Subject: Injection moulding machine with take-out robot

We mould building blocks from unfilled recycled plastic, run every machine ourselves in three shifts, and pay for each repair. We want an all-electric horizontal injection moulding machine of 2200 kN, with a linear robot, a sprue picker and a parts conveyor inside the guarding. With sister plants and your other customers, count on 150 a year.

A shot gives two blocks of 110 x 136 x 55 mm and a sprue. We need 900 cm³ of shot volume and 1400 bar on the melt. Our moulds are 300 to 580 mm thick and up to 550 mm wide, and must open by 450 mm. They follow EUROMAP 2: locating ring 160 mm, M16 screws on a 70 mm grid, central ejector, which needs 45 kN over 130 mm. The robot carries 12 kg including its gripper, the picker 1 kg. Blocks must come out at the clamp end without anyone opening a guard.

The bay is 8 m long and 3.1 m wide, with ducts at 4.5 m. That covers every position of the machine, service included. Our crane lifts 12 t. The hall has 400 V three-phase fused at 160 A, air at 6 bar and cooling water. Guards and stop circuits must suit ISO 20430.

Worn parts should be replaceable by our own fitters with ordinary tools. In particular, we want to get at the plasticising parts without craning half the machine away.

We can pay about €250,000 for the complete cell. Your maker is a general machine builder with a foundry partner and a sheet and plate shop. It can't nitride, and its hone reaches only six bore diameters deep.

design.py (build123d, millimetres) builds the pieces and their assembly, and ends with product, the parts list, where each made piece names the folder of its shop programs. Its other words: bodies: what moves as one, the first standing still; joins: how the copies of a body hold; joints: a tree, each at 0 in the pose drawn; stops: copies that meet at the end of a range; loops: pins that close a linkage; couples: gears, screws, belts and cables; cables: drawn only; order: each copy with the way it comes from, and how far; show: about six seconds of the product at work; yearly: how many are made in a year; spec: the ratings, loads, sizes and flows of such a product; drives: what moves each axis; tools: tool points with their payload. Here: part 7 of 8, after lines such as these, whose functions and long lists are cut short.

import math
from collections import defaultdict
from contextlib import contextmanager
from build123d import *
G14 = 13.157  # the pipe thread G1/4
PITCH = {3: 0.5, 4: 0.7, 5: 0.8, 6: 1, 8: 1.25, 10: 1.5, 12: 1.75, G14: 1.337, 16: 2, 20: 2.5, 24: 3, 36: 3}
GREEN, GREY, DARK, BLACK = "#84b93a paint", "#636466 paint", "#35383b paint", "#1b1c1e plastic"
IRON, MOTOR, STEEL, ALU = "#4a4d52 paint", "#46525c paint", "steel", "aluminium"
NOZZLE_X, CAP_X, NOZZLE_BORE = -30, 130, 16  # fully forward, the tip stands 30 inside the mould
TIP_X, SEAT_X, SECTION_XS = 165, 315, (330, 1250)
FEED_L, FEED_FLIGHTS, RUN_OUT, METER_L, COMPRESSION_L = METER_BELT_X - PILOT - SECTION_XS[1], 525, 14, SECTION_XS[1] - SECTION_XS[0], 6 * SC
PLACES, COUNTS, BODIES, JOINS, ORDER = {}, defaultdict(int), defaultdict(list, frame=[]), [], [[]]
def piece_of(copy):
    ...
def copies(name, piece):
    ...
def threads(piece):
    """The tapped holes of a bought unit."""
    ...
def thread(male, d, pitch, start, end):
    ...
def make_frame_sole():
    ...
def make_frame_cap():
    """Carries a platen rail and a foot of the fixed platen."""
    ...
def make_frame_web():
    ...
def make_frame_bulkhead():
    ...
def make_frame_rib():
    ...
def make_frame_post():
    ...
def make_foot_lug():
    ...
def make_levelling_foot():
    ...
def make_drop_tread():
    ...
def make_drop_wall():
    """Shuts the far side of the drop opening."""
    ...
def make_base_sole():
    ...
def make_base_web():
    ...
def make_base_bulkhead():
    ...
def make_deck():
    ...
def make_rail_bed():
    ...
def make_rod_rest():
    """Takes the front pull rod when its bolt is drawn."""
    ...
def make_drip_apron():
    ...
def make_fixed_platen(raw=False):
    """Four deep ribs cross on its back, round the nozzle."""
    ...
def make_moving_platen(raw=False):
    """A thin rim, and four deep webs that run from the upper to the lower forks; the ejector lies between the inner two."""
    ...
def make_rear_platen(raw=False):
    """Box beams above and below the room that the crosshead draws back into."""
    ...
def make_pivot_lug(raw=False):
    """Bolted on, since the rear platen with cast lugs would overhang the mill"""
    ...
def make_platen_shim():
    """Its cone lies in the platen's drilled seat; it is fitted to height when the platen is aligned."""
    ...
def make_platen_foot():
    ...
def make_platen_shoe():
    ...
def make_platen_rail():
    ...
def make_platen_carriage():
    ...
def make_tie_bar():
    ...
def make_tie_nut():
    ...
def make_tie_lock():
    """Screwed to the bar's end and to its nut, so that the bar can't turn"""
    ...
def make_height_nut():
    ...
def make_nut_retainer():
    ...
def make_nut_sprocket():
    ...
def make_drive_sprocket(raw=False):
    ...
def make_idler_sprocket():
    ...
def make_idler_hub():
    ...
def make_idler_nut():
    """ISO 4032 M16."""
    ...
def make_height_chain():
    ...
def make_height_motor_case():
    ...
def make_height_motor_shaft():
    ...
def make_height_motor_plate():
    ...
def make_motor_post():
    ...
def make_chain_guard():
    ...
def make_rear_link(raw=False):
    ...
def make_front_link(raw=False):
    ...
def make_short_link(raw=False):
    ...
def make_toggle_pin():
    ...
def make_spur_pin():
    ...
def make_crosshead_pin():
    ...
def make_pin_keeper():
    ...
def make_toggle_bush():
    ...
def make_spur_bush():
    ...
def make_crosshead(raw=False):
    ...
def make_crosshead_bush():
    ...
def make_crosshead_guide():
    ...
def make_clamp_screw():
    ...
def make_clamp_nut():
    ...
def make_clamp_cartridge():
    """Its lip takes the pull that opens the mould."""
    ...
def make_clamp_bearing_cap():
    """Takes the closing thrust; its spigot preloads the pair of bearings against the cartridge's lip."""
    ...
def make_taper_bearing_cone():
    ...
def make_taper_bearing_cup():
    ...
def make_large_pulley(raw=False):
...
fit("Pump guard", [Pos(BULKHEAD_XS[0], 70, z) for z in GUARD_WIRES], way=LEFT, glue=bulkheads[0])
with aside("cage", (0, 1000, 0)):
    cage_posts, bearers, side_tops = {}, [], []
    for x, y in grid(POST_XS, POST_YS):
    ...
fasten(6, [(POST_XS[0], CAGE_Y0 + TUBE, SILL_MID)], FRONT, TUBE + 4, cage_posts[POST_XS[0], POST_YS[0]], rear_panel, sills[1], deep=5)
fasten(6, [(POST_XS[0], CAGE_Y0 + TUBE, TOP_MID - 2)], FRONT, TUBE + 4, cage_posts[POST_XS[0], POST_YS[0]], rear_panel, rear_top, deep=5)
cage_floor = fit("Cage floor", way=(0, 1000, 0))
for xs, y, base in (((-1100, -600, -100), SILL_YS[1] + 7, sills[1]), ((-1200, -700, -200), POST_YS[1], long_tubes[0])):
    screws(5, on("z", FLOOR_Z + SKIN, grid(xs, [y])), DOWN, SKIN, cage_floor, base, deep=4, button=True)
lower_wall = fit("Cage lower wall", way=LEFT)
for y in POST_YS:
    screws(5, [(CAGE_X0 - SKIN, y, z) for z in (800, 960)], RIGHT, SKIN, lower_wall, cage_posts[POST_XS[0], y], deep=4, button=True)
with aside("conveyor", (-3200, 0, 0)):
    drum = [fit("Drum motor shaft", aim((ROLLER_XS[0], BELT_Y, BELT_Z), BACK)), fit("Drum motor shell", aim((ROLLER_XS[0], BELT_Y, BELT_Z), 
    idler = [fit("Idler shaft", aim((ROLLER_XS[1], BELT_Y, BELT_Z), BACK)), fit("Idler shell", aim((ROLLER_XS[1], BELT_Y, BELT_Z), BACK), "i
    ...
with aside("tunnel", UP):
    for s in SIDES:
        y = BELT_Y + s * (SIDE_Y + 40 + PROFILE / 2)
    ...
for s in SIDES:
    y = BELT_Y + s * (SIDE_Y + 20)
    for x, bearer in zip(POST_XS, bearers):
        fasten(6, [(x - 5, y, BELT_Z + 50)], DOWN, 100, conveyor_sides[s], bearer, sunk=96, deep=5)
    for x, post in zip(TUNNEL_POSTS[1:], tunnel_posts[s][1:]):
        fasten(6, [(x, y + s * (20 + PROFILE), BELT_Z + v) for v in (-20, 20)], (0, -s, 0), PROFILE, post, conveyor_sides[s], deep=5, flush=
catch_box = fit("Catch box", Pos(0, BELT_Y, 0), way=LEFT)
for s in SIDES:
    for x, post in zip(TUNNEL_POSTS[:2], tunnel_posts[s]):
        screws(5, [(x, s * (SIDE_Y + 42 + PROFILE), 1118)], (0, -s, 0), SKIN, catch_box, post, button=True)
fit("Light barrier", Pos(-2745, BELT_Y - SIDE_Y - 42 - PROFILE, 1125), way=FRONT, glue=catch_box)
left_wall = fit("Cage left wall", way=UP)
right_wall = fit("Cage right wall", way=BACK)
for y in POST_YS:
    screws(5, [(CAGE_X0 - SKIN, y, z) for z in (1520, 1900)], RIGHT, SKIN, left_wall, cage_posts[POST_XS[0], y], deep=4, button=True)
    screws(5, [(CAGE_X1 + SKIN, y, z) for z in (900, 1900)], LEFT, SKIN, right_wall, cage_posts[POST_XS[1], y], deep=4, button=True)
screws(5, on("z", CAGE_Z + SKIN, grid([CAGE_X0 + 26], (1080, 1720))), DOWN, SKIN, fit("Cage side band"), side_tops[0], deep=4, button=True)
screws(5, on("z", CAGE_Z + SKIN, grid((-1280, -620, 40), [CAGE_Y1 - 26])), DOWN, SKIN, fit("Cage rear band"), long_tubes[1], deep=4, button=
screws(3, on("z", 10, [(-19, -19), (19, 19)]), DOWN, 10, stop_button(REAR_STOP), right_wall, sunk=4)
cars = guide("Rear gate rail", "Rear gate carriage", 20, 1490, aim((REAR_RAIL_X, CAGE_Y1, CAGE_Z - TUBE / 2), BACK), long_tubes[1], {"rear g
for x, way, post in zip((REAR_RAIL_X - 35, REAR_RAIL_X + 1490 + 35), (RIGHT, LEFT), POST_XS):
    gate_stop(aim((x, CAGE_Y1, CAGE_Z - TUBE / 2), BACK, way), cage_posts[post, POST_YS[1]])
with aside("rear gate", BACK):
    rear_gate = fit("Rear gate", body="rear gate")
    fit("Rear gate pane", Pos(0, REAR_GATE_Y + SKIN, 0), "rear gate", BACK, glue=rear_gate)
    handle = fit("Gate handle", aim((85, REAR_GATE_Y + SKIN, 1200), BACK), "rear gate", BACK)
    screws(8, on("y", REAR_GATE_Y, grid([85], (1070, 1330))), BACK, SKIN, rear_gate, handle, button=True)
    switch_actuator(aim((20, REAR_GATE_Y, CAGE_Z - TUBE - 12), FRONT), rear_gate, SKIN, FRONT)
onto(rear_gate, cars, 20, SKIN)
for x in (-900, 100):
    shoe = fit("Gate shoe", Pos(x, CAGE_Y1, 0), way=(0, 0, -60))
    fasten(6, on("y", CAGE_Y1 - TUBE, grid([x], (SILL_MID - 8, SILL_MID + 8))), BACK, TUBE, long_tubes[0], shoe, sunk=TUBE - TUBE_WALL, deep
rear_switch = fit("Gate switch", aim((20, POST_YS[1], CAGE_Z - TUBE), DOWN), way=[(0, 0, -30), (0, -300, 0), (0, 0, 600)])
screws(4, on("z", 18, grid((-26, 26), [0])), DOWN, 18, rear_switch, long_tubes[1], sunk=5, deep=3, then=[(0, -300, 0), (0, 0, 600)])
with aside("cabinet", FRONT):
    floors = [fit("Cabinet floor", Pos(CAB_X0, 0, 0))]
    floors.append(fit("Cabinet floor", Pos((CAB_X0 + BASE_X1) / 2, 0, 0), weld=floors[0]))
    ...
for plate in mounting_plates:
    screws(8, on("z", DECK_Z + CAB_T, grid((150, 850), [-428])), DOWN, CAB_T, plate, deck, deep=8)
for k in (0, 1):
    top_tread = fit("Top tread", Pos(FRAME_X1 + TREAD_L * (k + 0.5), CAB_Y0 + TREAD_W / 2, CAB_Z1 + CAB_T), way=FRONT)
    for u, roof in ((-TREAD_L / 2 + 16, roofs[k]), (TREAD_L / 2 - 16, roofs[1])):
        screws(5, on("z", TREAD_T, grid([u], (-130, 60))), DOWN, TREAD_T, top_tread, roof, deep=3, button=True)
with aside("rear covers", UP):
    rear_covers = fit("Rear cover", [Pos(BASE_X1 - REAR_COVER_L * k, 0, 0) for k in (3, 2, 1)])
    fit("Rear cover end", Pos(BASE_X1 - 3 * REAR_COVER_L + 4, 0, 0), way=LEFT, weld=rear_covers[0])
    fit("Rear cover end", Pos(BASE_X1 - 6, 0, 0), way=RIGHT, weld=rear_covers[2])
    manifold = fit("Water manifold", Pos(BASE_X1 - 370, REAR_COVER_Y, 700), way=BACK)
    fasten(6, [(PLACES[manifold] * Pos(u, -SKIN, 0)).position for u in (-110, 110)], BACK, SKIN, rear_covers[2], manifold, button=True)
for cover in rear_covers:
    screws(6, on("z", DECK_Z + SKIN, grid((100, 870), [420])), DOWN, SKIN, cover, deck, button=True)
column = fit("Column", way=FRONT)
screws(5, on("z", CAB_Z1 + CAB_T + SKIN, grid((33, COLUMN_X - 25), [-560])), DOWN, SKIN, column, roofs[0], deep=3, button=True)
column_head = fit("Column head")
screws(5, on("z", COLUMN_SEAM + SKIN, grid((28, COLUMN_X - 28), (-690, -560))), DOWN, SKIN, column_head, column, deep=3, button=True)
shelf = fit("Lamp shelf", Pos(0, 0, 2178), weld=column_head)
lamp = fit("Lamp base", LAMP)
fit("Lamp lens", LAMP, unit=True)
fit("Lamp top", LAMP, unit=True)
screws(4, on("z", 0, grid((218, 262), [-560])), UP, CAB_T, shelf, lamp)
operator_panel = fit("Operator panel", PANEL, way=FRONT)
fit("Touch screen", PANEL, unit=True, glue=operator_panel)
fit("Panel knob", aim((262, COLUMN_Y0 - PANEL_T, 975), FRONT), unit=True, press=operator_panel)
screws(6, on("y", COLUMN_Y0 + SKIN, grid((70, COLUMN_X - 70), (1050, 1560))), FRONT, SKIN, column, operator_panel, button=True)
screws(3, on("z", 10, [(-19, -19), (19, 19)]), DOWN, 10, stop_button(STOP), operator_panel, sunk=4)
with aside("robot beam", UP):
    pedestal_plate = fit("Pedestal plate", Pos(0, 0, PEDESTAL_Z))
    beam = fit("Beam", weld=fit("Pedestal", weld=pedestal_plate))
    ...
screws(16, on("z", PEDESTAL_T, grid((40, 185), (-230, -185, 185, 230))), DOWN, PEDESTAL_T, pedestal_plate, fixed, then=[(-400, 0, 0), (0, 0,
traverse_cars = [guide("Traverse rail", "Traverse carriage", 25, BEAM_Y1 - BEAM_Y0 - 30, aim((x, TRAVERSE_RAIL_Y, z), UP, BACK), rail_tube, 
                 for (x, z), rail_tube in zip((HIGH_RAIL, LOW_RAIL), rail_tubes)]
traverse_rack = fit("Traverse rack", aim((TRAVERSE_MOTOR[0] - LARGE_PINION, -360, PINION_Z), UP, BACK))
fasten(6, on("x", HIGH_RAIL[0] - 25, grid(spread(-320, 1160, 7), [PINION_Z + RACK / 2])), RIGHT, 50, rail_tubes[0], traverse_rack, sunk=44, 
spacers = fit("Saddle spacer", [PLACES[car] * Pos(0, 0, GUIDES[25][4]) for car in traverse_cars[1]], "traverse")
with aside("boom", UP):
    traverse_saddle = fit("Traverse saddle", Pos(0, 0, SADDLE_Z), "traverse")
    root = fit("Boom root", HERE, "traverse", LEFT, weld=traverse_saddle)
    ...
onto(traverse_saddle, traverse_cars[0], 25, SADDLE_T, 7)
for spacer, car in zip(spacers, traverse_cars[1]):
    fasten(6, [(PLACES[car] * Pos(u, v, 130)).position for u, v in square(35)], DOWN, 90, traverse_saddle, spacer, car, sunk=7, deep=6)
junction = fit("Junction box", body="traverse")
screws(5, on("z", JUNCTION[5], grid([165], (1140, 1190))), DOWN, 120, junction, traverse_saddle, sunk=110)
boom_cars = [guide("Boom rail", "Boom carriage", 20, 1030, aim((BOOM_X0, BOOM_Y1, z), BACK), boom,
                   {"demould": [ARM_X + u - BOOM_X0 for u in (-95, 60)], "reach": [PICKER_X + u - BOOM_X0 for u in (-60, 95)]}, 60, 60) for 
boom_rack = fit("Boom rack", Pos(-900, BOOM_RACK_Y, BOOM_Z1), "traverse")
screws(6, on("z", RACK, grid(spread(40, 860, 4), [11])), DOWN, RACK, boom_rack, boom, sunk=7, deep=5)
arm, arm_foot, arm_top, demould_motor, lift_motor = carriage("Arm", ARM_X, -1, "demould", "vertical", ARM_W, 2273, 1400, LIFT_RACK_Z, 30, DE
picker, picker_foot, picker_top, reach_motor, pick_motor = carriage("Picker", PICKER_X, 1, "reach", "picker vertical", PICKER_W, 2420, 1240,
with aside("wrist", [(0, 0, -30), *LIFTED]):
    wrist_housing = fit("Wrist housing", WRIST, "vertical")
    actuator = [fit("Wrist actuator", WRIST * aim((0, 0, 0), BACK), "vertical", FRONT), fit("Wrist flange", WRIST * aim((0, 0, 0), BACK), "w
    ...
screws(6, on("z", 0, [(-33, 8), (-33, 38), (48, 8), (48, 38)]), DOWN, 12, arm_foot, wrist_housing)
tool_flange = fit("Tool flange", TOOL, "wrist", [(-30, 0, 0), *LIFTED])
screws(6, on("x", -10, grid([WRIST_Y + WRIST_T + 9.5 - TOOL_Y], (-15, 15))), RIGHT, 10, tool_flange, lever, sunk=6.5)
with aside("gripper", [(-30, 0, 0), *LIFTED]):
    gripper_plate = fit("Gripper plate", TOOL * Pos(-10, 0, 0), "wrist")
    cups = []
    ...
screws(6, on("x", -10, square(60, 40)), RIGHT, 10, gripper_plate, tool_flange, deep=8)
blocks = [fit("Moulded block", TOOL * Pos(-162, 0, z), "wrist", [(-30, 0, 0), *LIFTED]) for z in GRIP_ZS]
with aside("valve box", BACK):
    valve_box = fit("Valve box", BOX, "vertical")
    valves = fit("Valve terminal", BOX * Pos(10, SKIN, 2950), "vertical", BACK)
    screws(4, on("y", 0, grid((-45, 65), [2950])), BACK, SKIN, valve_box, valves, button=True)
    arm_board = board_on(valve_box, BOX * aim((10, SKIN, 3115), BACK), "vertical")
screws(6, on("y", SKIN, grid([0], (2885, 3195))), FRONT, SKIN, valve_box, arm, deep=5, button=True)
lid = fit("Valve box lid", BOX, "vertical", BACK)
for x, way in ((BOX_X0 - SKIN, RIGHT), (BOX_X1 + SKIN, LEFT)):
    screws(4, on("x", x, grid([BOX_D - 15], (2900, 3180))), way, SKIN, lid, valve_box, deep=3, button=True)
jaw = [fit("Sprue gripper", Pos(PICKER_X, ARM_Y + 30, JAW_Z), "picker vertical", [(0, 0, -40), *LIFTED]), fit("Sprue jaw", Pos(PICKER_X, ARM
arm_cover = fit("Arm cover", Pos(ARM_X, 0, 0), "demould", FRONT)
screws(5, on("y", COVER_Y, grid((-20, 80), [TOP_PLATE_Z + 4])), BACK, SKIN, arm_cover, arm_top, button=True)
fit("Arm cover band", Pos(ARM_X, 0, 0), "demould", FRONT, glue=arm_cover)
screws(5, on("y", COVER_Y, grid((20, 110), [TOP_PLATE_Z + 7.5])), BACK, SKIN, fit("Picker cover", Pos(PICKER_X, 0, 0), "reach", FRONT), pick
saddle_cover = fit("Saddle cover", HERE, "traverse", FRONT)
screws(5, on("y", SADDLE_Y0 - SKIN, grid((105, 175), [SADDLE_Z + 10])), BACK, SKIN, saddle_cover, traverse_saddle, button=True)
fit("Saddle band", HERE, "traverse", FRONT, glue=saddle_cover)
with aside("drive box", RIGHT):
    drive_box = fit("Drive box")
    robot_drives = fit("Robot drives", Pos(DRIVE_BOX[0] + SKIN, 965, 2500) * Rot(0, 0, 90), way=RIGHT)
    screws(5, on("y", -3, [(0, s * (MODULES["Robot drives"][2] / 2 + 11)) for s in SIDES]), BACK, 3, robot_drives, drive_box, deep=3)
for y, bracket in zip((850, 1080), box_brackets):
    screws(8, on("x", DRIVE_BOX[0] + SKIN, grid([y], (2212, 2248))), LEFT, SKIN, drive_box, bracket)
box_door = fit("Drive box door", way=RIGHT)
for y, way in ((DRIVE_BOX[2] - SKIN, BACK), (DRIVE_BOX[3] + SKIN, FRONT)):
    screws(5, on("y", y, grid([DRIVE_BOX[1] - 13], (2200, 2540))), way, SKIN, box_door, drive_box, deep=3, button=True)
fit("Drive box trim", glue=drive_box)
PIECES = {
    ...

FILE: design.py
    "Height motor case": {"bought": "geared motor 400 V 0.75 kW, 35:1, with brake and encoder", "finish": MOTOR, "grams": 16000, "threads": threads("Height motor case")},
    "Height motor shaft": {"bought": "geared motor 400 V 0.75 kW, 35:1, with brake and encoder", "finish": STEEL, "grams": 500, "threads": threads("Height motor shaft")},
    "Height motor plate": {"folder": "height_motor_plate", "material": "mild steel S235", "finish": IRON},
    "Motor post": {"folder": "motor_post", "material": "mild steel S235", "finish": IRON},
    "Chain guard": {"folder": "chain_guard", "material": "steel DC01", "finish": IRON},
    "Rear link": {"folder": "rear_link", "material": "ductile iron", "finish": IRON},
    "Front link": {"folder": "front_link", "material": "ductile iron", "finish": IRON},
    "Short link": {"folder": "short_link", "material": "ductile iron", "finish": IRON},
    "Toggle pin": {"folder": "toggle_pin", "material": "alloy steel 42CrMo4", "finish": STEEL},
    "Spur pin": {"folder": "spur_pin", "material": "alloy steel 42CrMo4", "finish": STEEL},
    "Crosshead pin": {"folder": "crosshead_pin", "material": "alloy steel 42CrMo4", "finish": STEEL},
    "Pin keeper": {"folder": "pin_keeper", "material": "mild steel S235", "finish": "zinc steel"},
    "Toggle bush": {"folder": "toggle_bush", "material": "phosphor bronze", "finish": "bronze"},
    "Spur bush": {"folder": "spur_bush", "material": "phosphor bronze", "finish": "bronze"},
    "Set screw": {"bought": "ISO4026 M10x20"},
    "Crosshead": {"folder": "crosshead", "material": "ductile iron", "finish": IRON},
    "Crosshead bush": {"folder": "crosshead_bush", "material": "phosphor bronze", "finish": "bronze"},
    "Crosshead guide": {"folder": "crosshead_guide", "material": "hardened shaft steel", "finish": "chrome"},
    "Clamp screw": {"bought": "ball screw 80 x 25, 890 long, with flanged nut", "finish": STEEL, "grams": 32000, "threads": threads("Clamp screw")},
    "Clamp nut": {"bought": "ball screw 80 x 25, 890 long, with flanged nut", "finish": STEEL, "grams": 11000},
    "Clamp cartridge": {"folder": "clamp_cartridge", "material": "steel C45", "finish": "blackened steel"},
    "Clamp bearing cap": {"folder": "clamp_bearing_cap", "material": "steel C45", "finish": "blackened steel"},
    "Taper bearing cone": {"bought": "taper roller bearing 30314, 70 x 150 x 38", "finish": STEEL, "grams": 1400},
    "Taper bearing cup": {"bought": "taper roller bearing 30314, 70 x 150 x 38", "finish": STEEL, "grams": 1600},
    "Large pulley": {"folder": "large_pulley", "material": "steel C45", "finish": "blackened steel"},
    "Motor pulley": {"folder": "motor_pulley", "material": "steel C45", "finish": "blackened steel"},
    "Belt flange": {"folder": "belt_flange", "material": "mild steel S235", "finish": "zinc steel"},
    "Jack block": {"folder": "jack_block", "material": "mild steel S235", "finish": "blackened steel"},
    "Large end washer": {"folder": "large_end_washer", "material": "mild steel S235", "finish": "zinc steel"},
    "Small end washer": {"folder": "small_end_washer", "material": "mild steel S235", "finish": "zinc steel"},
    "Clamp belt": {"bought": "toothed belt 14M, 2100 long, 68 wide, carbon cord", "finish": "black rubber", "grams": 1150},
    "Clamp motor plate": {"folder": "clamp_motor_plate", "material": "mild steel S235", "finish": IRON},
    "Clamp motor stator": {"bought": "servo motor 400 V 30 kW, 140 Nm, 280 Nm peak, with brake and absolute encoder", "finish": MOTOR, "grams": 127000, "threads": threads("Clamp motor stator")},
    "Clamp motor rotor": {"bought": "servo motor 400 V 30 kW, 140 Nm, 280 Nm peak, with brake and absolute encoder", "finish": STEEL, "grams": 4000, "threads": threads("Clamp motor rotor")},
    "Ejector guide": {"folder": "ejector_guide", "material": "hardened shaft steel", "finish": "chrome"},
    "Ejector plate": {"folder": "ejector_plate", "material": "mild steel S235", "finish": "blackened steel"},
    "Ejector bush": {"folder": "ejector_bush", "material": "phosphor bronze", "finish": "bronze"},
    "Ejector rod": {"folder": "ejector_rod", "material": "steel C45", "finish": STEEL},
    "Ejector bridge": {"folder": "ejector_bridge", "material": "mild steel S235", "finish": IRON},
    "Ejector motor plate": {"folder": "ejector_motor_plate", "material": "mild steel S235", "finish": IRON},
    "Ejector screw": {"bought": "ball screw 40 x 16, 356 long, with flanged nut", "finish": STEEL, "grams": 2900, "threads": threads("Ejector screw")},
    "Ejector nut": {"bought": "ball screw 40 x 16, 356 long, with flanged nut", "finish": STEEL, "grams": 1300},
    "Ejector bearing inner": {"bought": "axial angular contact ball bearing ZKLF 30100, 30 x 100 x 38, double direction, sealed", "finish": STEEL, "grams": 330},
    "Ejector bearing outer": {"bought": "axial angular contact ball bearing ZKLF 30100, 30 x 100 x 38, double direction, sealed", "finish": STEEL, "grams": 1300},
    "Ejector pulley": {"folder": "ejector_pulley", "material": "steel C45", "finish": "blackened steel"},
    "Ejector motor pulley": {"folder": "ejector_motor_pulley", "material": "steel C45", "finish": "blackened steel"},
    "Ejector belt flange": {"folder": "ejector_belt_flange", "material": "mild steel S235", "finish": "zinc steel"},
    "Ejector belt": {"bought": "toothed belt 8M, 1360 long, 30 wide, carbon cord", "finish": "black rubber", "grams": 190},
    "Ejector motor stator": {"bought": "servo motor 400 V 5 kW, 24 Nm, 80 Nm peak, with absolute encoder", "finish": MOTOR, "grams": 20000, "threads": threads("Ejector motor stator")},
    "Ejector motor rotor": {"bought": "servo motor 400 V 5 kW, 24 Nm, 80 Nm peak, with absolute encoder", "finish": STEEL, "grams": 850, "threads": threads("Ejector motor rotor")},
    "Unit rail": {"bought": "ball guide size 35, rail 1840 with two sealed carriages", "finish": STEEL, "grams": 11500},
    "Unit carriage": {"bought": "ball guide size 35, rail 1840 with two sealed carriages", "finish": STEEL, "grams": 1500, "threads": threads("Unit carriage")},
    "Slide foot": {"folder": "slide_foot", "material": "mild steel S235", "finish": IRON},
    "Slide leg": {"folder": "slide_leg", "material": "mild steel S235", "finish": IRON},
    "Front saddle": {"folder": "front_saddle", "material": "mild steel S235", "finish": IRON},
    "Rear saddle": {"folder": "rear_saddle", "material": "mild steel S235", "finish": IRON},
    "Slide spine": {"folder": "slide_spine", "material": "mild steel S235", "finish": IRON},
    "Swivel pin": {"folder": "swivel_pin", "material": "steel C45", "finish": STEEL},
    "Swivel base": {"folder": "swivel_base", "material": "mild steel S235", "finish": IRON},
    "Feed housing": {"folder": "feed_housing", "material": "ductile iron", "finish": IRON},
    "Pressure plate": {"folder": "pressure_plate", "material": "ductile iron", "finish": IRON},
    "Rear housing": {"folder": "rear_housing", "material": "ductile iron", "finish": IRON},
    "Injection guide": {"folder": "injection_guide", "material": "hardened shaft steel", "finish": "chrome"},
    "Spindle": {"folder": "spindle", "material": "alloy steel 42CrMo4", "finish": STEEL},
    "Spindle cap": {"folder": "spindle_cap", "material": "mild steel S235", "finish": "zinc steel"},
    "Spindle thrust race": {"bought": "spherical roller thrust bearing 29414, 70 x 150 x 48", "finish": STEEL, "grams": 1700},
    "Spindle thrust seat": {"bought": "spherical roller thrust bearing 29414, 70 x 150 x 48", "finish": STEEL, "grams": 2200},
    "Metering pulley": {"folder": "metering_pulley", "material": "steel C45", "finish": "blackened steel"},
    "Half ring": {"folder": "half_ring", "material": "steel C45", "finish": "blackened steel"},
    "Metering motor plate": {"folder": "metering_motor_plate", "material": "mild steel S235", "finish": IRON},
    "Metering motor case": {"bought": "servo motor 400 V 30 kW with 3:1 planetary stage, 380 Nm, 720 Nm peak, absolute encoder", "finish": MOTOR, "grams": 150000, "threads": threads("Metering motor case")},
    "Metering motor shaft": {"bought": "servo motor 400 V 30 kW with 3:1 planetary stage, 380 Nm, 720 Nm peak, absolute encoder", "finish": STEEL, "grams": 4000, "threads": threads("Metering motor shaft")},
    "Metering belt": {"bought": "toothed belt 14M, 1568 long, 68 wide, carbon cord", "finish": "black rubber", "grams": 850},
    "Load cell": {"bought": "ring load cell 750 kN, 2 mV/V", "finish": STEEL, "grams": 7000},
    "Injection ball screw": {"bought": "ball screw 100 x 20, 550 long, flanged, with nut", "finish": STEEL, "grams": 36000, "threads": threads("Injection ball screw")},
    "Injection ball nut": {"bought": "ball screw 100 x 20, 550 long, flanged, with nut", "finish": STEEL, "grams": 18000},
    "Nut hub": {"folder": "nut_hub", "material": "alloy steel 42CrMo4", "finish": STEEL},
    "Hub spacer": {"folder": "hub_spacer", "material": "steel C45", "finish": STEEL},
    "Grease nipple": {"bought": "grease nipple DIN 71412 M8", "finish": "zinc steel", "grams": 5, "threads": [thread(True, 8, 1.25, -7, 0)]},
    "Hub thrust race": {"bought": "spherical roller thrust bearing 29330, 150 x 250 x 60", "finish": STEEL, "grams": 4800},
    "Hub thrust seat": {"bought": "spherical roller thrust bearing 29330, 150 x 250 x 60", "finish": STEEL, "grams": 6400},
    "Hub bearing inner": {"bought": "sealed ball bearing 6030-2RS, 150 x 225 x 35", "finish": STEEL, "grams": 1800},
    "Hub bearing outer": {"bought": "sealed ball bearing 6030-2RS, 150 x 225 x 35", "finish": STEEL, "grams": 2400},
    "Injection pulley": {"folder": "injection_pulley", "material": "steel C45", "finish": "blackened steel"},
    "Injection motor plate": {"folder": "injection_motor_plate", "material": "mild steel S235", "finish": IRON},
    "Injection motor stator": {"bought": "servo motor 400 V 45 kW, 360 Nm, 750 Nm peak, with absolute encoder", "finish": MOTOR, "grams": 195000, "threads": threads("Injection motor stator")},
    "Injection motor rotor": {"bought": "servo motor 400 V 45 kW, 360 Nm, 750 Nm peak, with absolute encoder", "finish": STEEL, "grams": 4000, "threads": threads("Injection motor rotor")},
    "Injection belt": {"bought": "toothed belt 14M, 1610 long, 68 wide, carbon cord", "finish": "black rubber", "grams": 880},
    "Barrel": {"folder": "barrel", "material": "alloy steel 42CrMo4", "finish": STEEL},
    "Barrel flange": {"folder": "barrel_flange", "material": "alloy steel 42CrMo4", "finish": "blackened steel"},
    "End cap": {"folder": "end_cap", "material": "alloy steel 42CrMo4", "finish": STEEL, "threads": [thread(False, 36, 3, 0, 30)]},
    "Nozzle": {"folder": "nozzle", "material": "alloy steel 42CrMo4", "finish": STEEL, "threads": [thread(True, 36, 3, CAP_X - NOZZLE_X + 6, CAP_X - NOZZLE_X + 27)]},
    "Heater band": {"bought": "ceramic band heater 160 x 260, 400 V 5 kW, with thermocouple and terminal box", "finish": "stainless steel", "grams": 5200, "threads": threads("Heater band")},
    "Nozzle heater": {"bought": "band heater 45 x 100, 230 V 600 W, with thermocouple", "finish": "brass", "grams": 400, "threads": threads("Nozzle heater")},
    "Cap heater": {"bought": "band heater 160 x 80, 230 V 1.4 kW, with thermocouple", "finish": "stainless steel", "grams": 950, "threads": threads("Cap heater")},
    "Hose nipple": {"bought": "hose nipple G1/4 for hose 13", "finish": "brass", "grams": 28, "threads": [thread(True, G14, PITCH[G14], -9, 0)]},
    "Water manifold": {"bought": "cooling water manifold, 5 circuits with flow regulators, 10 bar", "finish": "#8a8d92 plastic", "grams": 3200, "threads": threads("Water manifold")},
    "Purge guard": {"folder": "purge_guard", "material": "stainless steel 304", "finish": "stainless steel"},
    "Purge hinge base": {"bought": "torque hinge 50, 3 Nm, opens 90 degrees, with end stops", "finish": "stainless steel", "grams": 90},
    "Purge hinge leaf": {"bought": "torque hinge 50, 3 Nm, opens 90 degrees, with end stops", "finish": "stainless steel", "grams": 80, "threads": threads("Purge hinge leaf")},
    "Feed section": {"folder": "feed_section", "material": "alloy steel 42CrMo4", "finish": STEEL, "threads": [thread(True, 36, 3, -45, -6)]},
    "Metering section": {"folder": "metering_section", "material": "alloy steel 42CrMo4", "finish": STEEL, "threads": [thread(False, 36, 3, 0, 46), thread(False, 36, 3, METER_L - 46, METER_L)]},
    "Screw key": {"bought": "parallel key DIN 6885 A 18 x 11 x 70", "finish": STEEL, "grams": 100},
    "Screw tip": {"folder": "screw_tip", "material": "alloy steel 42CrMo4", "finish": STEEL, "threads": [thread(True, 36, 3, SECTION_XS[0] - TIP_X + 6, SECTION_XS[0] - TIP_X + 40)]},
    "Check ring": {"folder": "check_ring", "material": "alloy steel 42CrMo4", "finish": STEEL},
    "Ring seat": {"folder": "ring_seat", "material": "alloy steel 42CrMo4", "finish": STEEL},
    "Throat block": {"folder": "throat_block", "material": "mild steel S235", "finish": IRON},
    "Drain spout": {"folder": "drain_spout", "material": "mild steel S235", "finish": IRON},
    "Slide gate": {"folder": "slide_gate", "material": "stainless steel 304", "finish": "stainless steel"},
    "Slide gib": {"folder": "slide_gib", "material": "mild steel S235", "finish": "blackened steel"},
    "Clamp knob": {"bought": "knurled clamp screw M8, head 25", "finish": BLACK, "grams": 25, "threads": [thread(True, 8, 1.25, -21, 6)]},
    "Hopper adapter": {"folder": "hopper_adapter", "material": "aluminium 6061-T6", "finish": IRON},
    "Feed cover": {"folder": "feed_cover", "material": "steel DC01", "finish": IRON},
    "Cover post": {"folder": "cover_post", "material": "mild steel S235", "finish": "zinc steel"},
    "Barrel cover": {"folder": "barrel_cover", "material": "steel DC01", "finish": GREY},
    "Barrel collar": {"folder": "barrel_collar", "material": "steel DC01", "finish": GREEN},
    "Collar post": {"folder": "collar_post", "material": "mild steel S235", "finish": "zinc steel"},
    "Rod bracket": {"folder": "rod_bracket", "material": "mild steel S235", "finish": IRON},
    "Pull rod": {"folder": "pull_rod", "material": "steel C45", "finish": IRON},
    "Rod eye": {"bought": "eye bolt DIN 444 M24 x 85, bore 20", "finish": STEEL, "grams": 480, "threads": [thread(True, 24, 3, 45, 85)]},
    "Nozzle cylinder": {"bought": "electric cylinder 25 kN, stroke 500, ball screw and servo motor 400 V 0.75 kW with brake", "finish": IRON, "grams": 24000},
    "Cylinder rod": {"bought": "electric cylinder 25 kN, stroke 500, ball screw and servo motor 400 V 0.75 kW with brake", "finish": "chrome", "grams": 4800, "threads": threads("Cylinder rod")},
    "Hood bow": {"folder": "hood_bow", "material": "mild steel S235", "finish": DARK},
    "Hood front side": {"folder": "hood_front_side", "material": "steel DC01", "finish": GREEN},
    "Hood rear side": {"folder": "hood_rear_side", "material": "steel DC01", "finish": GREEN},
    "Hood near wall": {"folder": "hood_near_wall", "material": "steel DC01", "finish": GREEN},
    "Hood hatch": {"folder": "hood_hatch", "material": "steel DC01", "finish": GREY},
    "Hood far wall": {"folder": "hood_far_wall", "material": "steel DC01", "finish": GREEN},
    "Hood top": {"folder": "hood_top", "material": "steel DC01", "finish": GREY},
    "Hood tail": {"folder": "hood_tail", "material": "steel DC01", "finish": GREEN},
    "Hood deck": {"folder": "hood_deck", "material": "steel DC01", "finish": GREY},
    "Hood end wall": {"folder": "hood_end_wall", "material": "steel DC01", "finish": GREEN},
    "Hood back": {"folder": "hood_back", "material": "steel DC01", "finish": DARK},
    "Status strip": {"bought": "LED status strip 24 V 2 W, self-adhesive", "finish": BLACK, "grams": 60},
    "Front outrigger": {"folder": "front_outrigger", "material": "mild steel S235", "finish": DARK},
    "Rear outrigger": {"folder": "rear_outrigger", "material": "mild steel S235", "finish": DARK},
    "Front sill tube": {"folder": "front_sill_tube", "material": "mild steel S235", "finish": DARK},
    "Rear sill tube": {"folder": "rear_sill_tube", "material": "mild steel S235", "finish": DARK},
    "Gate track": {"folder": "gate_track", "material": "mild steel S235", "finish": DARK},
    "Rear top tube": {"folder": "rear_top_tube", "material": "mild steel S235", "finish": DARK},
    "Lower end tube": {"folder": "lower_end_tube", "material": "mild steel S235", "finish": DARK},
    "Upper end tube": {"folder": "upper_end_tube", "material": "mild steel S235", "finish": GREEN},
    "Guard post": {"folder": "guard_post", "material": "mild steel S235", "finish": GREEN},
    "Guard rib": {"folder": "guard_rib", "material": "mild steel S235", "finish": DARK},
    "Corner panel": {"folder": "corner_panel", "material": "steel DC01", "finish": GREEN},
    "Front panel": {"folder": "front_panel", "material": "steel DC01", "finish": GREEN},
    "Sill panel": {"folder": "sill_panel", "material": "steel DC01", "finish": GREEN},
    "Rear panel": {"folder": "rear_panel", "material": "steel DC01", "finish": GREEN},
    "Rear trim": {"folder": "rear_trim", "material": "aluminium 6061-T6", "finish": ALU},
    "Cable duct": {"bought": "steel cable trunking 80 x 80, 600 long", "finish": IRON, "grams": 2400},
    "Lower end panel": {"folder": "lower_end_panel", "material": "steel DC01", "finish": GREEN},
    "Middle end panel": {"folder": "middle_end_panel", "material": "steel DC01", "finish": GREEN},
    "Upper end panel": {"folder": "upper_end_panel", "material": "steel DC01", "finish": GREEN},
    "Glide bar": {"folder": "glide_bar", "material": "aluminium 6061-T6", "finish": ALU},
    "Gate rail": {"bought": "ball guide size 20, rail 2440 with two carriages", "finish": STEEL, "grams": 5600},
    "Gate carriage": {"bought": "ball guide size 20, rail 2440 with two carriages", "finish": STEEL, "grams": 380, "threads": threads("Gate carriage")},
    "Gate skin": {"folder": "gate_skin", "material": "steel DC01", "finish": GREEN},
    "Window frame": {"folder": "window_frame", "material": "steel DC01", "finish": GREY},
    "Gate pane": {"folder": "gate_pane", "material": "PC", "finish": "clear"},
    "Gate hanger": {"folder": "gate_hanger", "material": "mild steel S235", "finish": GREEN},
    "Gate glide": {"folder": "gate_glide", "material": "acetal (POM)", "finish": BLACK},
    "Gate handle": {"bought": "bow handle 260, with M8 threads", "finish": BLACK, "grams": 210, "threads": threads("Gate handle")},
    "Buffer": {"bought": "rubber buffer 20 x 15 with M6 stud", "finish": "black rubber", "grams": 9, "threads": [thread(True, 6, 1, -8, 0)]},
    "Gate stop": {"folder": "gate_stop", "material": "mild steel S235", "finish": DARK},
    "Gate switch": {"bought": "coded safety switch 24 V, two channels", "finish": "#c0281e plastic", "grams": 90},
    "Switch actuator": {"bought": "coded actuator for the safety switch", "finish": "#c0281e plastic", "grams": 45, "threads": threads("Switch actuator")},
    "Guard floor": {"folder": "guard_floor", "material": "steel DC01", "finish": DARK},
    "Column": {"folder": "column", "material": "steel DC01", "finish": GREY},
    "Column head": {"folder": "column_head", "material": "steel DC01", "finish": GREY},
    "Lamp shelf": {"folder": "lamp_shelf", "material": "steel DC01", "finish": DARK},
    "Lamp base": {"bought": "LED signal lamp 24 V 3 W, amber", "finish": BLACK, "grams": 160, "threads": threads("Lamp base")},
    "Lamp lens": {"bought": "LED signal lamp 24 V 3 W, amber", "finish": "#f07818 plastic", "grams": 120},
    "Lamp top": {"bought": "LED signal lamp 24 V 3 W, amber", "finish": BLACK, "grams": 30},
    "Operator panel": {"bought": "operator panel 24 V 40 W, 21.5 inch touch screen and rotary knob", "finish": BLACK, "grams": 9000, "threads": threads("Operator panel")},
    "Touch screen": {"bought": "operator panel 24 V 40 W, 21.5 inch touch screen and rotary knob", "finish": "#d5dbe0 plastic", "grams": 500},
    "Panel knob": {"bought": "operator panel 24 V 40 W, 21.5 inch touch screen and rotary knob", "finish": "#8a8d92 paint", "grams": 120},
    "Stop collar": {"bought": "emergency stop button 24 V, two NC contacts", "finish": "#f2c200 plastic", "grams": 30},
    "Stop button": {"bought": "emergency stop button 24 V, two NC contacts", "finish": "#d0201a plastic", "grams": 25},
    "Cage post": {"folder": "cage_post", "material": "mild steel S235", "finish": DARK},
    "Cage foot": {"folder": "cage_foot", "material": "mild steel S235", "finish": DARK},
    "Cage side tube": {"folder": "cage_side_tube", "material": "mild steel S235", "finish": DARK},
    "Cage long tube": {"folder": "cage_long_tube", "material": "mild steel S235", "finish": DARK},
    "Cage rear band": {"folder": "cage_rear_band", "material": "steel DC01", "finish": GREEN},
    "Cage side band": {"folder": "cage_side_band", "material": "steel DC01", "finish": GREEN},
    "Cage left wall": {"folder": "cage_left_wall", "material": "steel DC01", "finish": DARK},
    "Cage right wall": {"folder": "cage_right_wall", "material": "steel DC01", "finish": GREY},
    "Cage lower wall": {"folder": "cage_lower_wall", "material": "steel DC01", "finish": DARK},
    "Cage floor": {"folder": "cage_floor", "material": "steel DC01", "finish": DARK},
    "Gate shoe": {"folder": "gate_shoe", "material": "acetal (POM)", "finish": BLACK},
    "Rear gate rail": {"bought": "ball guide size 20, rail 1490 with two carriages", "finish": STEEL, "grams": 3400},
    "Rear gate carriage": {"bought": "ball guide size 20, rail 1490 with two carriages", "finish": STEEL, "grams": 380, "threads": threads("Rear gate carriage")},
    "Rear gate": {"folder": "rear_gate", "material": "steel DC01", "finish": GREY},
    "Rear gate pane": {"folder": "rear_gate_pane", "material": "PC", "finish": "clear"},
    "Conveyor side": {"folder": "conveyor_side", "material": "aluminium 6063-T6", "finish": ALU},
    "Conveyor bed": {"folder": "conveyor_bed", "material": "galvanised steel DX51D", "finish": "zinc steel"},
    "Drum motor shaft": {"bought": "drum motor 90 x 600, 400 V 120 W, 25 Nm", "finish": STEEL, "grams": 3200, "threads": threads("Drum motor shaft")},
    "Drum motor shell": {"bought": "drum motor 90 x 600, 400 V 120 W, 25 Nm", "finish": STEEL, "grams": 9000},
    "Idler shaft": {"bought": "conveyor roller 90 x 600 with ball bearings", "finish": STEEL, "grams": 2500, "threads": threads("Idler shaft")},
    "Idler shell": {"bought": "conveyor roller 90 x 600 with ball bearings", "finish": STEEL, "grams": 4500},
    "Conveyor belt": {"bought": "endless PU conveyor belt, 600 wide", "finish": "#2c2e30 rubber", "grams": 8000},
    "Tunnel post": {"folder": "tunnel_post", "material": "aluminium 6063-T6", "finish": ALU},
    "Tunnel rail": {"folder": "tunnel_rail", "material": "aluminium 6063-T6", "finish": ALU},
    "Tunnel cross bar": {"folder": "tunnel_cross_bar", "material": "aluminium 6063-T6", "finish": ALU},
    "Tunnel side pane": {"folder": "tunnel_side_pane", "material": "PC", "finish": "clear"},
    "Tunnel roof pane": {"folder": "tunnel_roof_pane", "material": "PC", "finish": "clear"},
    "Catch box": {"folder": "catch_box", "material": "steel DC01", "finish": GREY},
    "Light barrier": {"bought": "reflex light barrier 24 V", "finish": "#aeb6bd plastic", "grams": 150},
    "Cabinet floor": {"folder": "cabinet_floor", "material": "steel DC01", "finish": GREEN},
    "Cabinet roof": {"folder": "cabinet_roof", "material": "steel DC01", "finish": GREEN},
    "Cabinet partition": {"folder": "cabinet_partition", "material": "steel DC01", "finish": GREEN},
    "Cabinet left end": {"folder": "cabinet_left_end", "material": "steel DC01", "finish": GREEN},
    "Cabinet right end": {"folder": "cabinet_right_end", "material": "steel DC01", "finish": GREEN},
    "Cabinet door": {"folder": "cabinet_door", "material": "steel DC01", "finish": GREEN},
    "Narrow door": {"folder": "narrow_door", "material": "steel DC01", "finish": GREEN},
    "Door hinge": {"bought": "concealed weld-on hinge 60, 120 degrees", "finish": "zinc steel", "grams": 150},
    "Door lock": {"bought": "quarter-turn lock 22, snap-in, double bit", "finish": "chrome", "grams": 55},
    "Mounting plate": {"folder": "mounting_plate", "material": "galvanised steel DX51D", "finish": "zinc steel"},
    "Cabinet caster": {"bought": "fixed caster 50, plate 60 x 50", "finish": BLACK, "grams": 300, "threads": threads("Cabinet caster")},
    "Top tread": {"folder": "top_tread", "material": "aluminium 5052-H32", "finish": ALU},
    "Rear cover": {"folder": "rear_cover", "material": "steel DC01", "finish": GREEN},
    "Rear cover end": {"folder": "rear_cover_end", "material": "steel DC01", "finish": GREEN},
    "Main switch plate": {"bought": "lockable rotary handle with extension shaft and detents at 0 and 90 degrees, for the main switch", "finish": "#f2c200 plastic", "grams": 150},
    "Main switch handle": {"bought": "lockable rotary handle with extension shaft and detents at 0 and 90 degrees, for the main switch", "finish": "#d0201a plastic", "grams": 180},
    "Main switch": {"bought": "fused switch disconnector 400 V 160 A, three poles, side drive", "finish": "#8a8d92 plastic", "grams": 3000},
    "Line filter": {"bought": "line filter 400 V 150 A", "finish": ALU, "grams": 7000},
    "Safety contactor": {"bought": "contactor 400 V 150 A, coil 24 V, with mirror contacts", "finish": "#8a8d92 plastic", "grams": 2500},
    "Supply module": {"bought": "active rectifier 400 V to 650 V DC, 80 kW, with fan", "finish": "#505358 paint", "grams": 26000},
    "Large drive": {"bought": "servo drive 650 V DC, 110 A, 220 A peak, STO and brake output, with fan", "finish": "#505358 paint", "grams": 17000},
    "Small drive": {"bought": "double servo drive 650 V DC, 2 x 18 A, 45 A peak, STO and brake outputs", "finish": "#505358 paint", "grams": 6000},
    "Brake resistor": {"bought": "brake resistor 6 ohm 3 kW in a cage", "finish": ALU, "grams": 6000},
    "Control computer": {"bought": "machine controller 24 V 60 W with fieldbus master", "finish": "#505358 paint", "grams": 2500},
    "Safety controller": {"bought": "safety controller 24 V, two channels", "finish": "#f2c200 plastic", "grams": 500},
    "Power supply": {"bought": "power supply 400 V to 24 V 20 A", "finish": ALU, "grams": 1600},
    "Heater relays": {"bought": "solid-state relay block, 6 zones, 400 V 20 A, with thermocouple inputs", "finish": "#505358 paint", "grams": 2200},
    "Motor starter": {"bought": "motor starter 400 V 0.5 A, coil 24 V", "finish": "#8a8d92 plastic", "grams": 350},
    "Temperature limiter": {"bought": "safety temperature limiter 400 V 40 A, thermal cut-out with its own thermocouples and manual reset", "finish": "#8a8d92 plastic", "grams": 900},
    "Earth bar": {"bought": "earth terminal bar, brass, 6 clamps to 70 mm2", "finish": "brass", "grams": 350},
    "Breaker block": {"bought": "two three-pole circuit breakers 400 V, 40 A and 6 A, on a rail", "finish": "#8a8d92 plastic", "grams": 750},
    "Filter fan": {"bought": "filter fan 24 V 20 W, 230 m3/h, IP54, for a cut-out of 177", "finish": "#8a8d92 plastic", "grams": 1900},
    "Air unit": {"bought": "compressed air service unit G1/2, 6 bar, with shut-off valve", "finish": "#2f7f96 paint", "grams": 900, "threads": threads("Air unit")},
    "Grease pump": {"bought": "central lubrication pump 24 V 60 W, 4 litres, with pressure switch", "finish": "#232320 plastic", "grams": 9000},
    "Pump guard": {"folder": "pump_guard", "material": "stainless steel 304", "finish": "stainless steel"},
    "Grease distributor": {"bought": "progressive grease distributor, 10 outlets", "finish": "zinc steel", "grams": 900},
    "Pedestal plate": {"folder": "pedestal_plate", "material": "mild steel S235", "finish": GREY},
    "Pedestal": {"folder": "pedestal", "material": "mild steel S235", "finish": GREY},
    "Beam": {"folder": "beam", "material": "mild steel S235", "finish": GREY},
    "High rail tube": {"folder": "high_rail_tube", "material": "mild steel S235", "finish": GREY},
    "Low rail bar": {"folder": "low_rail_bar", "material": "mild steel S235", "finish": GREY},
    "Beam end": {"folder": "beam_end", "material": "mild steel S235", "finish": GREY},
    "Traverse rail": {"bought": "ball guide size 25, rail 1700 with two sealed carriages", "finish": STEEL, "grams": 5500},
    "Traverse carriage": {"bought": "ball guide size 25, rail 1700 with two sealed carriages", "finish": STEEL, "grams": 600, "threads": threads("Traverse carriage")},
    "Traverse rack": {"bought": "rack 1560 and pinion 60, module 2", "finish": "blackened steel", "grams": 4700, "threads": threads("Traverse rack")},
    "Traverse pinion": {"bought": "rack 1560 and pinion 60, module 2", "finish": STEEL, "grams": 380},
    "Saddle spacer": {"folder": "saddle_spacer", "material": "aluminium 6061-T6", "finish": ALU},
    "Traverse saddle": {"folder": "traverse_saddle", "material": "mild steel S235", "finish": DARK},
    "Boom root": {"folder": "boom_root", "material": "mild steel S235", "finish": GREEN},
    "Boom gusset": {"folder": "boom_gusset", "material": "mild steel S235", "finish": GREEN},
    "Boom": {"folder": "boom", "material": "mild steel S235", "finish": GREEN},
    "Boom end": {"folder": "boom_end", "material": "mild steel S235", "finish": GREEN},
    "Pinion washer": {"folder": "pinion_washer", "material": "mild steel S235", "finish": "zinc steel"},
    "Traverse motor case": {"bought": "servo motor 400 V 1.5 kW with 5:1 planetary gear, 24 Nm, 70 Nm peak, absolute encoder", "finish": MOTOR, "grams": 8500, "threads": threads("Traverse motor case")},
    "Traverse motor shaft": {"bought": "servo motor 400 V 1.5 kW with 5:1 planetary gear, 24 Nm, 70 Nm peak, absolute encoder", "finish": STEEL, "grams": 450, "threads": threads("Traverse motor shaft")},
    "Boom rail": {"bought": "ball guide size 20, rail 1030 with four sealed carriages", "finish": STEEL, "grams": 2400},
    "Boom carriage": {"bought": "ball guide size 20, rail 1030 with four sealed carriages", "finish": STEEL, "grams": 380, "threads": threads("Boom carriage")},
    "Boom rack": {"bought": "rack 900 and pinions 40, module 1.5", "finish": "blackened steel", "grams": 2700},
    "Boom pinion": {"bought": "rack 900 and pinions 40, module 1.5", "finish": STEEL, "grams": 150},
    "Demould motor case": {"bought": "servo motor 400 V 0.75 kW with 5:1 planetary gear, 12 Nm, 35 Nm peak, absolute encoder", "finish": MOTOR, "grams": 2900, "threads": threads("Demould motor case")},
    "Demould motor shaft": {"bought": "servo motor 400 V 0.75 kW with 5:1 planetary gear, 12 Nm, 35 Nm peak, absolute encoder", "finish": STEEL, "grams": 150, "threads": threads("Demould motor shaft")},
    "Reach motor case": {"bought": "servo motor 400 V 0.4 kW with 5:1 planetary gear, 6 Nm, 18 Nm peak, absolute encoder", "finish": MOTOR, "grams": 2600, "threads": threads("Reach motor case")},
    "Reach motor shaft": {"bought": "servo motor 400 V 0.4 kW with 5:1 planetary gear, 6 Nm, 18 Nm peak, absolute encoder", "finish": STEEL, "grams": 150, "threads": threads("Reach motor shaft")},
    "Arm carriage plate": {"folder": "arm_carriage_plate", "material": "aluminium 6061-T6", "finish": DARK},
    "Picker carriage plate": {"folder": "picker_carriage_plate", "material": "aluminium 6061-T6", "finish": DARK},
    "Arm top plate": {"folder": "arm_top_plate", "material": "aluminium 6061-T6", "finish": DARK},
    "Picker top plate": {"folder": "picker_top_plate", "material": "aluminium 6061-T6", "finish": DARK},
    "Lift motor case": {"bought": "servo motor 400 V 1.5 kW with brake and 4:1 right-angle gear, 15 Nm, 45 Nm peak, absolute encoder", "finish": MOTOR, "grams": 7800, "threads": threads("Lift motor case")},
    "Lift motor shaft": {"bought": "servo motor 400 V 1.5 kW with brake and 4:1 right-angle gear, 15 Nm, 45 Nm peak, absolute encoder", "finish": STEEL, "grams": 180, "threads": threads("Lift motor shaft")},
    "Picker motor case": {"bought": "servo motor 400 V 0.4 kW with brake and 4:1 right-angle gear, 5 Nm, 15 Nm peak, absolute encoder", "finish": MOTOR, "grams": 4800, "threads": threads("Picker motor case")},
    "Picker motor shaft": {"bought": "servo motor 400 V 0.4 kW with brake and 4:1 right-angle gear, 5 Nm, 15 Nm peak, absolute encoder", "finish": STEEL, "grams": 180, "threads": threads("Picker motor shaft")},
    "Lift rack": {"bought": "rack 1265 and pinion 60, module 2", "finish": "blackened steel", "grams": 3700, "threads": threads("Lift rack")},
    "Lift pinion": {"bought": "rack 1265 and pinion 60, module 2", "finish": STEEL, "grams": 400},
    "Picker rack": {"bought": "rack 1145 and pinion 70, module 2", "finish": "blackened steel", "grams": 3300, "threads": threads("Picker rack")},
    "Picker pinion": {"bought": "rack 1145 and pinion 70, module 2", "finish": STEEL, "grams": 560},
    "Arm": {"folder": "arm", "material": "aluminium 6063-T6", "finish": GREY},
    "Picker arm": {"folder": "picker_arm", "material": "aluminium 6063-T6", "finish": GREY},
    "Arm rail": {"bought": "ball guide size 20, rail 1400 with two sealed carriages", "finish": "blackened steel", "grams": 3200},
    "Arm carriage": {"bought": "ball guide size 20, rail 1400 with two sealed carriages", "finish": STEEL, "grams": 380, "threads": threads("Arm carriage")},
    "Picker rail": {"bought": "ball guide size 20, rail 1240 with two sealed carriages", "finish": "blackened steel", "grams": 2900},
    "Picker carriage": {"bought": "ball guide size 20, rail 1240 with two sealed carriages", "finish": STEEL, "grams": 380, "threads": threads("Picker carriage")},
    "Arm cap": {"folder": "arm_cap", "material": "aluminium 6061-T6", "finish": GREY},
    "Picker cap": {"folder": "picker_cap", "material": "aluminium 6061-T6", "finish": GREY},
    "Arm buffer": {"bought": "rubber buffer 30 x 40 with M8 stud", "finish": "black rubber", "grams": 45, "threads": [thread(True, 8, 1.25, -10, 0)]},
    "Arm foot": {"folder": "arm_foot", "material": "aluminium 6061-T6", "finish": GREY},
    "Wrist housing": {"folder": "wrist_housing", "material": "aluminium 6061-T6", "finish": DARK},
    "Wrist actuator": {"bought": "pneumatic vane actuator 80, 90 degrees, 35 Nm at 6 bar, with end stops", "finish": ALU, "grams": 650, "threads": threads("Wrist actuator")},
    "Wrist flange": {"bought": "pneumatic vane actuator 80, 90 degrees, 35 Nm at 6 bar, with end stops", "finish": STEEL, "grams": 420, "threads": threads("Wrist flange")},
    "Wrist ring": {"folder": "wrist_ring", "material": "aluminium 6061-T6", "finish": GREEN},
    "Wrist cover": {"folder": "wrist_cover", "material": "aluminium 5052-H32", "finish": DARK},
    "Tool lever": {"folder": "tool_lever", "material": "aluminium 6061-T6", "finish": DARK},
    "Tool flange": {"folder": "tool_flange", "material": "aluminium 6061-T6", "finish": ALU},
    "Gripper plate": {"folder": "gripper_plate", "material": "aluminium 6061-T6", "finish": ALU},
    "Gripper bar": {"folder": "gripper_bar", "material": "aluminium 6063-T6", "finish": ALU},
    "Cup plate": {"folder": "cup_plate", "material": "aluminium 6061-T6", "finish": "#b4c0cc paint"},
    "Suction cup": {"bought": "bellows suction cup 40, NBR, M8 stud", "finish": "black rubber", "grams": 14, "threads": [thread(True, 8, 1.25, -10, 0)]},
    "Moulded block": {"bought": "building block of foamed recycled plastic, the machine's product", "finish": "#84b93a plastic", "grams": 250, "prop": True},
    "Valve box": {"folder": "valve_box", "material": "aluminium 5052-H32", "finish": DARK},
    "Valve box lid": {"folder": "valve_box_lid", "material": "aluminium 5052-H32", "finish": DARK},
    "Valve terminal": {"bought": "valve terminal 24 V, 5/2 valve with two coils, two vacuum ejectors with switches", "finish": "#8a8d92 plastic", "grams": 600, "threads": threads("Valve terminal")},
    "Junction box": {"bought": "junction box with keyed sockets and a 3/2 valve 24 V", "finish": "#8a8d92 plastic", "grams": 1200},
    "Jaw stem": {"folder": "jaw_stem", "material": "aluminium 6061-T6", "finish": GREY},
    "Picker foot": {"folder": "picker_foot", "material": "aluminium 6061-T6", "finish": GREY},
    "Sprue gripper": {"bought": "pneumatic sprue gripper, cylinder 20, 120 N, spring return, with sprue sensor", "finish": BLACK, "grams": 110, "threads": [thread(True, 10, 1.5, 0, 12)]},
    "Sprue jaw": {"bought": "pneumatic sprue gripper, cylinder 20, 120 N, spring return, with sprue sensor", "finish": STEEL, "grams": 20},
    "Arm cover": {"folder": "arm_cover", "material": "aluminium 5052-H32", "finish": DARK},
    "Arm cover band": {"folder": "arm_cover_band", "material": "aluminium 5052-H32", "finish": GREEN},
    "Picker cover": {"folder": "picker_cover", "material": "aluminium 5052-H32", "finish": DARK},
    "Saddle cover": {"folder": "saddle_cover", "material": "aluminium 5052-H32", "finish": DARK},
    "Saddle band": {"folder": "saddle_band", "material": "aluminium 5052-H32", "finish": GREEN},
    "Drive box bracket": {"folder": "drive_box_bracket", "material": "mild steel S235", "finish": GREY},
    "Drive box": {"folder": "drive_box", "material": "steel DC01", "finish": GREY},
    "Drive box door": {"folder": "drive_box_door", "material": "steel DC01", "finish": GREY},
    "Drive box trim": {"folder": "drive_box_trim", "material": "aluminium 5052-H32", "finish": GREEN},
    "Robot drives": {"bought": "six-axis servo drive 400 V, 6 x 6 A, 18 A peak, STO and brake outputs", "finish": "#505358 paint", "grams": 9000},
    "IO board": {"folder": "io_board", "material": "FR4", "finish": "#1f6b3a paint"},
    "Board spacer": {"bought": "nylon spacer 6 x 10, bore 3.4", "finish": "#e8e4d8 plastic", "grams": 0.3},

    **{piece_of(c): {"bought": f"{standard} {piece_of(c).split()[-1]}"}
       for name, standard in (("Screw M", "ISO4762"), ("Button screw M", "ISO7380"), ("Flush screw M", "ISO10642"), ("Washer M", "ISO7089"), ("Dowel", "ISO2338")) for c in PLACES if c.startswith(name)},
    "Screw M24x160": {"bought": "socket cap screw M24 x 160, class 12.9", "finish": "blackened steel", "grams": 680, "threads": [thread(True, 24, 3, -160, 0)]},
}

if __name__ == "__main__":
    assembly = Compound(children=[
        *copies("Frame sole", make_frame_sole()),  # Frame sole
        *copies("Frame bulkhead", make_frame_bulkhead()),  # Frame bulkhead
        *copies("Frame web", make_frame_web()),  # Frame web
        *copies("Frame cap", make_frame_cap()),  # Frame cap
        *copies("Frame rib", make_frame_rib()),  # Frame rib
        *copies("Frame post", make_frame_post()),  # Frame post
        *copies("Foot lug", make_foot_lug()),  # Foot lug
        *copies("Base sole", make_base_sole()),  # Base sole
        *copies("Base bulkhead", make_base_bulkhead()),  # Base bulkhead
        *copies("Base web", make_base_web()),  # Base web
        *copies("Deck", make_deck()),  # Deck
        *copies("Rail bed", make_rail_bed()),  # Rail bed
        *copies("Rod rest", make_rod_rest()),  # Rod rest
        *copies("Brake resistor", make_brake_resistor()),  # Brake resistor
        *copies("Levelling foot", make_levelling_foot()),  # Levelling foot
        *copies("Drop tread", make_drop_tread()),  # Drop tread
        *copies("Drop wall", make_drop_wall()),  # Drop wall
        *copies("Drip apron", make_drip_apron()),  # Drip apron
        *copies("Front outrigger", make_front_outrigger()),  # Front outrigger
        *copies("Rear outrigger", make_rear_outrigger()),  # Rear outrigger
        *copies("Platen rail", make_platen_rail()),  # Platen rail
        *copies("Platen carriage", make_platen_carriage()),  # Platen carriage
        *copies("Platen shoe", make_platen_shoe()),  # Platen shoe
        *copies("Platen shim", make_platen_shim()),  # Platen shim
        *copies("Rear platen", make_rear_platen()),  # Rear platen
        *copies("Pivot lug", make_pivot_lug()),  # Pivot lug
        *copies("Toggle bush", make_toggle_bush()),  # Toggle bush
        *copies("Crosshead guide", make_crosshead_guide()),  # Crosshead guide
        *copies("Crosshead", make_crosshead()),  # Crosshead
        *copies("Crosshead bush", make_crosshead_bush()),  # Crosshead bush
        *copies("Spur bush", make_spur_bush()),  # Spur bush
        *copies("Clamp nut", make_clamp_nut()),  # Clamp nut
        *copies("Clamp screw", make_clamp_screw()),  # Clamp screw
        *copies("Short link", make_short_link()),  # Short link
        *copies("Crosshead pin", make_crosshead_pin()),  # Crosshead pin
        *copies("Set screw", make_set_screw()),  # Set screw
        *copies("Grease distributor", make_grease_distributor()),  # Grease distributor
        *copies("Clamp cartridge", make_clamp_cartridge()),  # Clamp cartridge
        *copies("Taper bearing cone", make_taper_bearing_cone()),  # Taper bearing cone
        *copies("Taper bearing cup", make_taper_bearing_cup()),  # Taper bearing cup
        *copies("Clamp bearing cap", make_clamp_bearing_cap()),  # Clamp bearing cap
        *copies("Clamp motor plate", make_clamp_motor_plate()),  # Clamp motor plate
        *copies("Jack block", make_jack_block()),  # Jack block
        *copies("Clamp motor stator", make_clamp_motor_stator()),  # Clamp motor stator
        *copies("Clamp motor rotor", make_clamp_motor_rotor()),  # Clamp motor rotor
        *copies("Belt flange", make_belt_flange()),  # Belt flange
        *copies("Motor pulley", make_motor_pulley()),  # Motor pulley
        *copies("Large pulley", make_large_pulley()),  # Large pulley
        *copies("Large end washer", make_large_end_washer()),  # Large end washer
        *copies("Clamp belt", make_clamp_belt()),  # Clamp belt
        *copies("Rear link", make_rear_link()),  # Rear link
        *copies("Spur pin", make_spur_pin()),  # Spur pin
        *copies("Front link", make_front_link()),  # Front link
        *copies("Toggle pin", make_toggle_pin()),  # Toggle pin
        *copies("Pin keeper", make_pin_keeper()),  # Pin keeper
        *copies("Moving platen", make_moving_platen()),  # Moving platen
        *copies("Ejector guide", make_ejector_guide()),  # Ejector guide
        *copies("Ejector plate", make_ejector_plate()),  # Ejector plate
        *copies("Ejector bush", make_ejector_bush()),  # Ejector bush
        *copies("Ejector nut", make_ejector_nut()),  # Ejector nut
        *copies("Ejector screw", make_ejector_screw()),  # Ejector screw
        *copies("Ejector rod", make_ejector_rod()),  # Ejector rod
        *copies("Ejector pulley", make_ejector_pulley()),  # Ejector pulley
        *copies("Ejector belt", make_ejector_belt()),  # Ejector belt
        *copies("Ejector bridge", make_ejector_bridge()),  # Ejector bridge
        *copies("Ejector bearing outer", make_ejector_bearing_outer()),  # Ejector bearing outer
        *copies("Ejector bearing inner", make_ejector_bearing_inner()),  # Ejector bearing inner
        *copies("Ejector motor plate", make_ejector_motor_plate()),  # Ejector motor plate
        *copies("Ejector motor stator", make_ejector_motor_stator()),  # Ejector motor stator
        *copies("Ejector motor rotor", make_ejector_motor_rotor()),  # Ejector motor rotor
        *copies("Ejector belt flange", make_ejector_belt_flange()),  # Ejector belt flange
        *copies("Ejector motor pulley", make_ejector_motor_pulley()),  # Ejector motor pulley
        *copies("Small end washer", make_small_end_washer()),  # Small end washer
        *copies("Platen foot", make_platen_foot()),  # Platen foot
        *copies("Fixed platen", make_fixed_platen()),  # Fixed platen
        *copies("Tie bar", make_tie_bar()),  # Tie bar
        *copies("Tie nut", make_tie_nut()),  # Tie nut
        *copies("Tie lock", make_tie_lock()),  # Tie lock
        *copies("Height nut", make_height_nut()),  # Height nut
        *copies("Nut retainer", make_nut_retainer()),  # Nut retainer
        *copies("Nut sprocket", make_nut_sprocket()),  # Nut sprocket
        *copies("Motor post", make_motor_post()),  # Motor post
        *copies("Height motor plate", make_height_motor_plate()),  # Height motor plate
        *copies("Height motor case", make_height_motor_case()),  # Height motor case
        *copies("Height motor shaft", make_height_motor_shaft()),  # Height motor shaft
        *copies("Drive sprocket", make_drive_sprocket()),  # Drive sprocket
        *copies("Idler hub", make_idler_hub()),  # Idler hub
        *copies("Idler sprocket", make_idler_sprocket()),  # Idler sprocket
        *copies("Idler nut", make_idler_nut()),  # Idler nut
        *copies("Height chain", make_height_chain()),  # Height chain
        *copies("Chain guard", make_chain_guard()),  # Chain guard
        *copies("Unit rail", make_unit_rail()),  # Unit rail
        *copies("Unit carriage", make_unit_carriage()),  # Unit carriage
        *copies("Front saddle", make_front_saddle()),  # Front saddle
        *copies("Rear saddle", make_rear_saddle()),  # Rear saddle
        *copies("Slide spine", make_slide_spine()),  # Slide spine
        *copies("Slide leg", make_slide_leg()),  # Slide leg
        *copies("Slide foot", make_slide_foot()),  # Slide foot
        *copies("Swivel pin", make_swivel_pin()),  # Swivel pin
        *copies("Swivel base", make_swivel_base()),  # Swivel base
        *copies("Feed housing", make_feed_housing()),  # Feed housing
        *copies("Barrel", make_barrel()),  # Barrel
        *copies("Barrel flange", make_barrel_flange()),  # Barrel flange
        *copies("Injection guide", make_injection_guide()),  # Injection guide
        *copies("Pressure plate", make_pressure_plate()),  # Pressure plate
        *copies("Spindle thrust seat", make_spindle_thrust_seat()),  # Spindle thrust seat
        *copies("Spindle thrust race", make_spindle_thrust_race()),  # Spindle thrust race
        *copies("Spindle cap", make_spindle_cap()),  # Spindle cap
        *copies("Spindle", make_spindle()),  # Spindle
        *copies("Metering motor plate", make_metering_motor_plate()),  # Metering motor plate
        *copies("Grease nipple", make_grease_nipple()),  # Grease nipple
        *copies("Metering motor case", make_metering_motor_case()),  # Metering motor case
        *copies("Metering motor shaft", make_metering_motor_shaft()),  # Metering motor shaft
        *copies("Metering pulley", make_metering_pulley()),  # Metering pulley
        *copies("Metering belt", make_metering_belt()),  # Metering belt
        *copies("Load cell", make_load_cell()),  # Load cell
        *copies("Injection ball screw", make_injection_ball_screw()),  # Injection ball screw
        *copies("Injection ball nut", make_injection_ball_nut()),  # Injection ball nut
        *copies("Rear housing", make_rear_housing()),  # Rear housing
        *copies("Hub thrust seat", make_hub_thrust_seat()),  # Hub thrust seat
        *copies("Hub thrust race", make_hub_thrust_race()),  # Hub thrust race
        *copies("Hub spacer", make_hub_spacer()),  # Hub spacer
        *copies("Hub bearing outer", make_hub_bearing_outer()),  # Hub bearing outer
        *copies("Hub bearing inner", make_hub_bearing_inner()),  # Hub bearing inner
        *copies("Nut hub", make_nut_hub()),  # Nut hub
        *copies("Injection motor plate", make_injection_motor_plate()),  # Injection motor plate
        *copies("Injection motor stator", make_injection_motor_stator()),  # Injection motor stator
        *copies("Injection motor rotor", make_injection_motor_rotor()),  # Injection motor rotor
        *copies("Injection pulley", make_injection_pulley()),  # Injection pulley
        *copies("Injection belt", make_injection_belt()),  # Injection belt
        *copies("Feed section", make_feed_section()),  # Feed section
        *copies("Screw key", make_screw_key()),  # Screw key
        *copies("Metering section", make_metering_section()),  # Metering section
        *copies("Screw tip", make_screw_tip()),  # Screw tip
        *copies("Check ring", make_check_ring()),  # Check ring
        *copies("Ring seat", make_ring_seat()),  # Ring seat
        *copies("Half ring", make_half_ring()),  # Half ring
        *copies("Heater band", make_heater_band()),  # Heater band
        *copies("End cap", make_end_cap()),  # End cap
        *copies("Nozzle", make_nozzle()),  # Nozzle
        *copies("Cap heater", make_cap_heater()),  # Cap heater
        *copies("Nozzle heater", make_nozzle_heater()),  # Nozzle heater
        *copies("Hose nipple", make_hose_nipple()),  # Hose nipple
        *copies("Throat block", make_throat_block()),  # Throat block
        *copies("Drain spout", make_drain_spout()),  # Drain spout
        *copies("Slide gate", make_slide_gate()),  # Slide gate
        *copies("Slide gib", make_slide_gib()),  # Slide gib
        *copies("Hopper adapter", make_hopper_adapter()),  # Hopper adapter
        *copies("Cover post", make_cover_post()),  # Cover post
        *copies("Barrel cover", make_barrel_cover()),  # Barrel cover
        *copies("Collar post", make_collar_post()),  # Collar post
        *copies("Barrel collar", make_barrel_collar()),  # Barrel collar
        *copies("Clamp knob", make_clamp_knob()),  # Clamp knob
        *copies("Nozzle cylinder", make_nozzle_cylinder()),  # Nozzle cylinder
        *copies("Cylinder rod", make_cylinder_rod()),  # Cylinder rod

        *copies("Feed cover", make_feed_cover()),  # Feed cover
        *copies("Hood bow", make_hood_bow()),  # Hood bow
        *copies("Rod bracket", make_rod_bracket()),  # Rod bracket
        *copies("Pull rod", make_pull_rod()),  # Pull rod
        *copies("Rod eye", make_rod_eye()),  # Rod eye
        *copies("Purge hinge base", make_purge_hinge_base()),  # Purge hinge base
        *copies("Purge hinge leaf", make_purge_hinge_leaf()),  # Purge hinge leaf
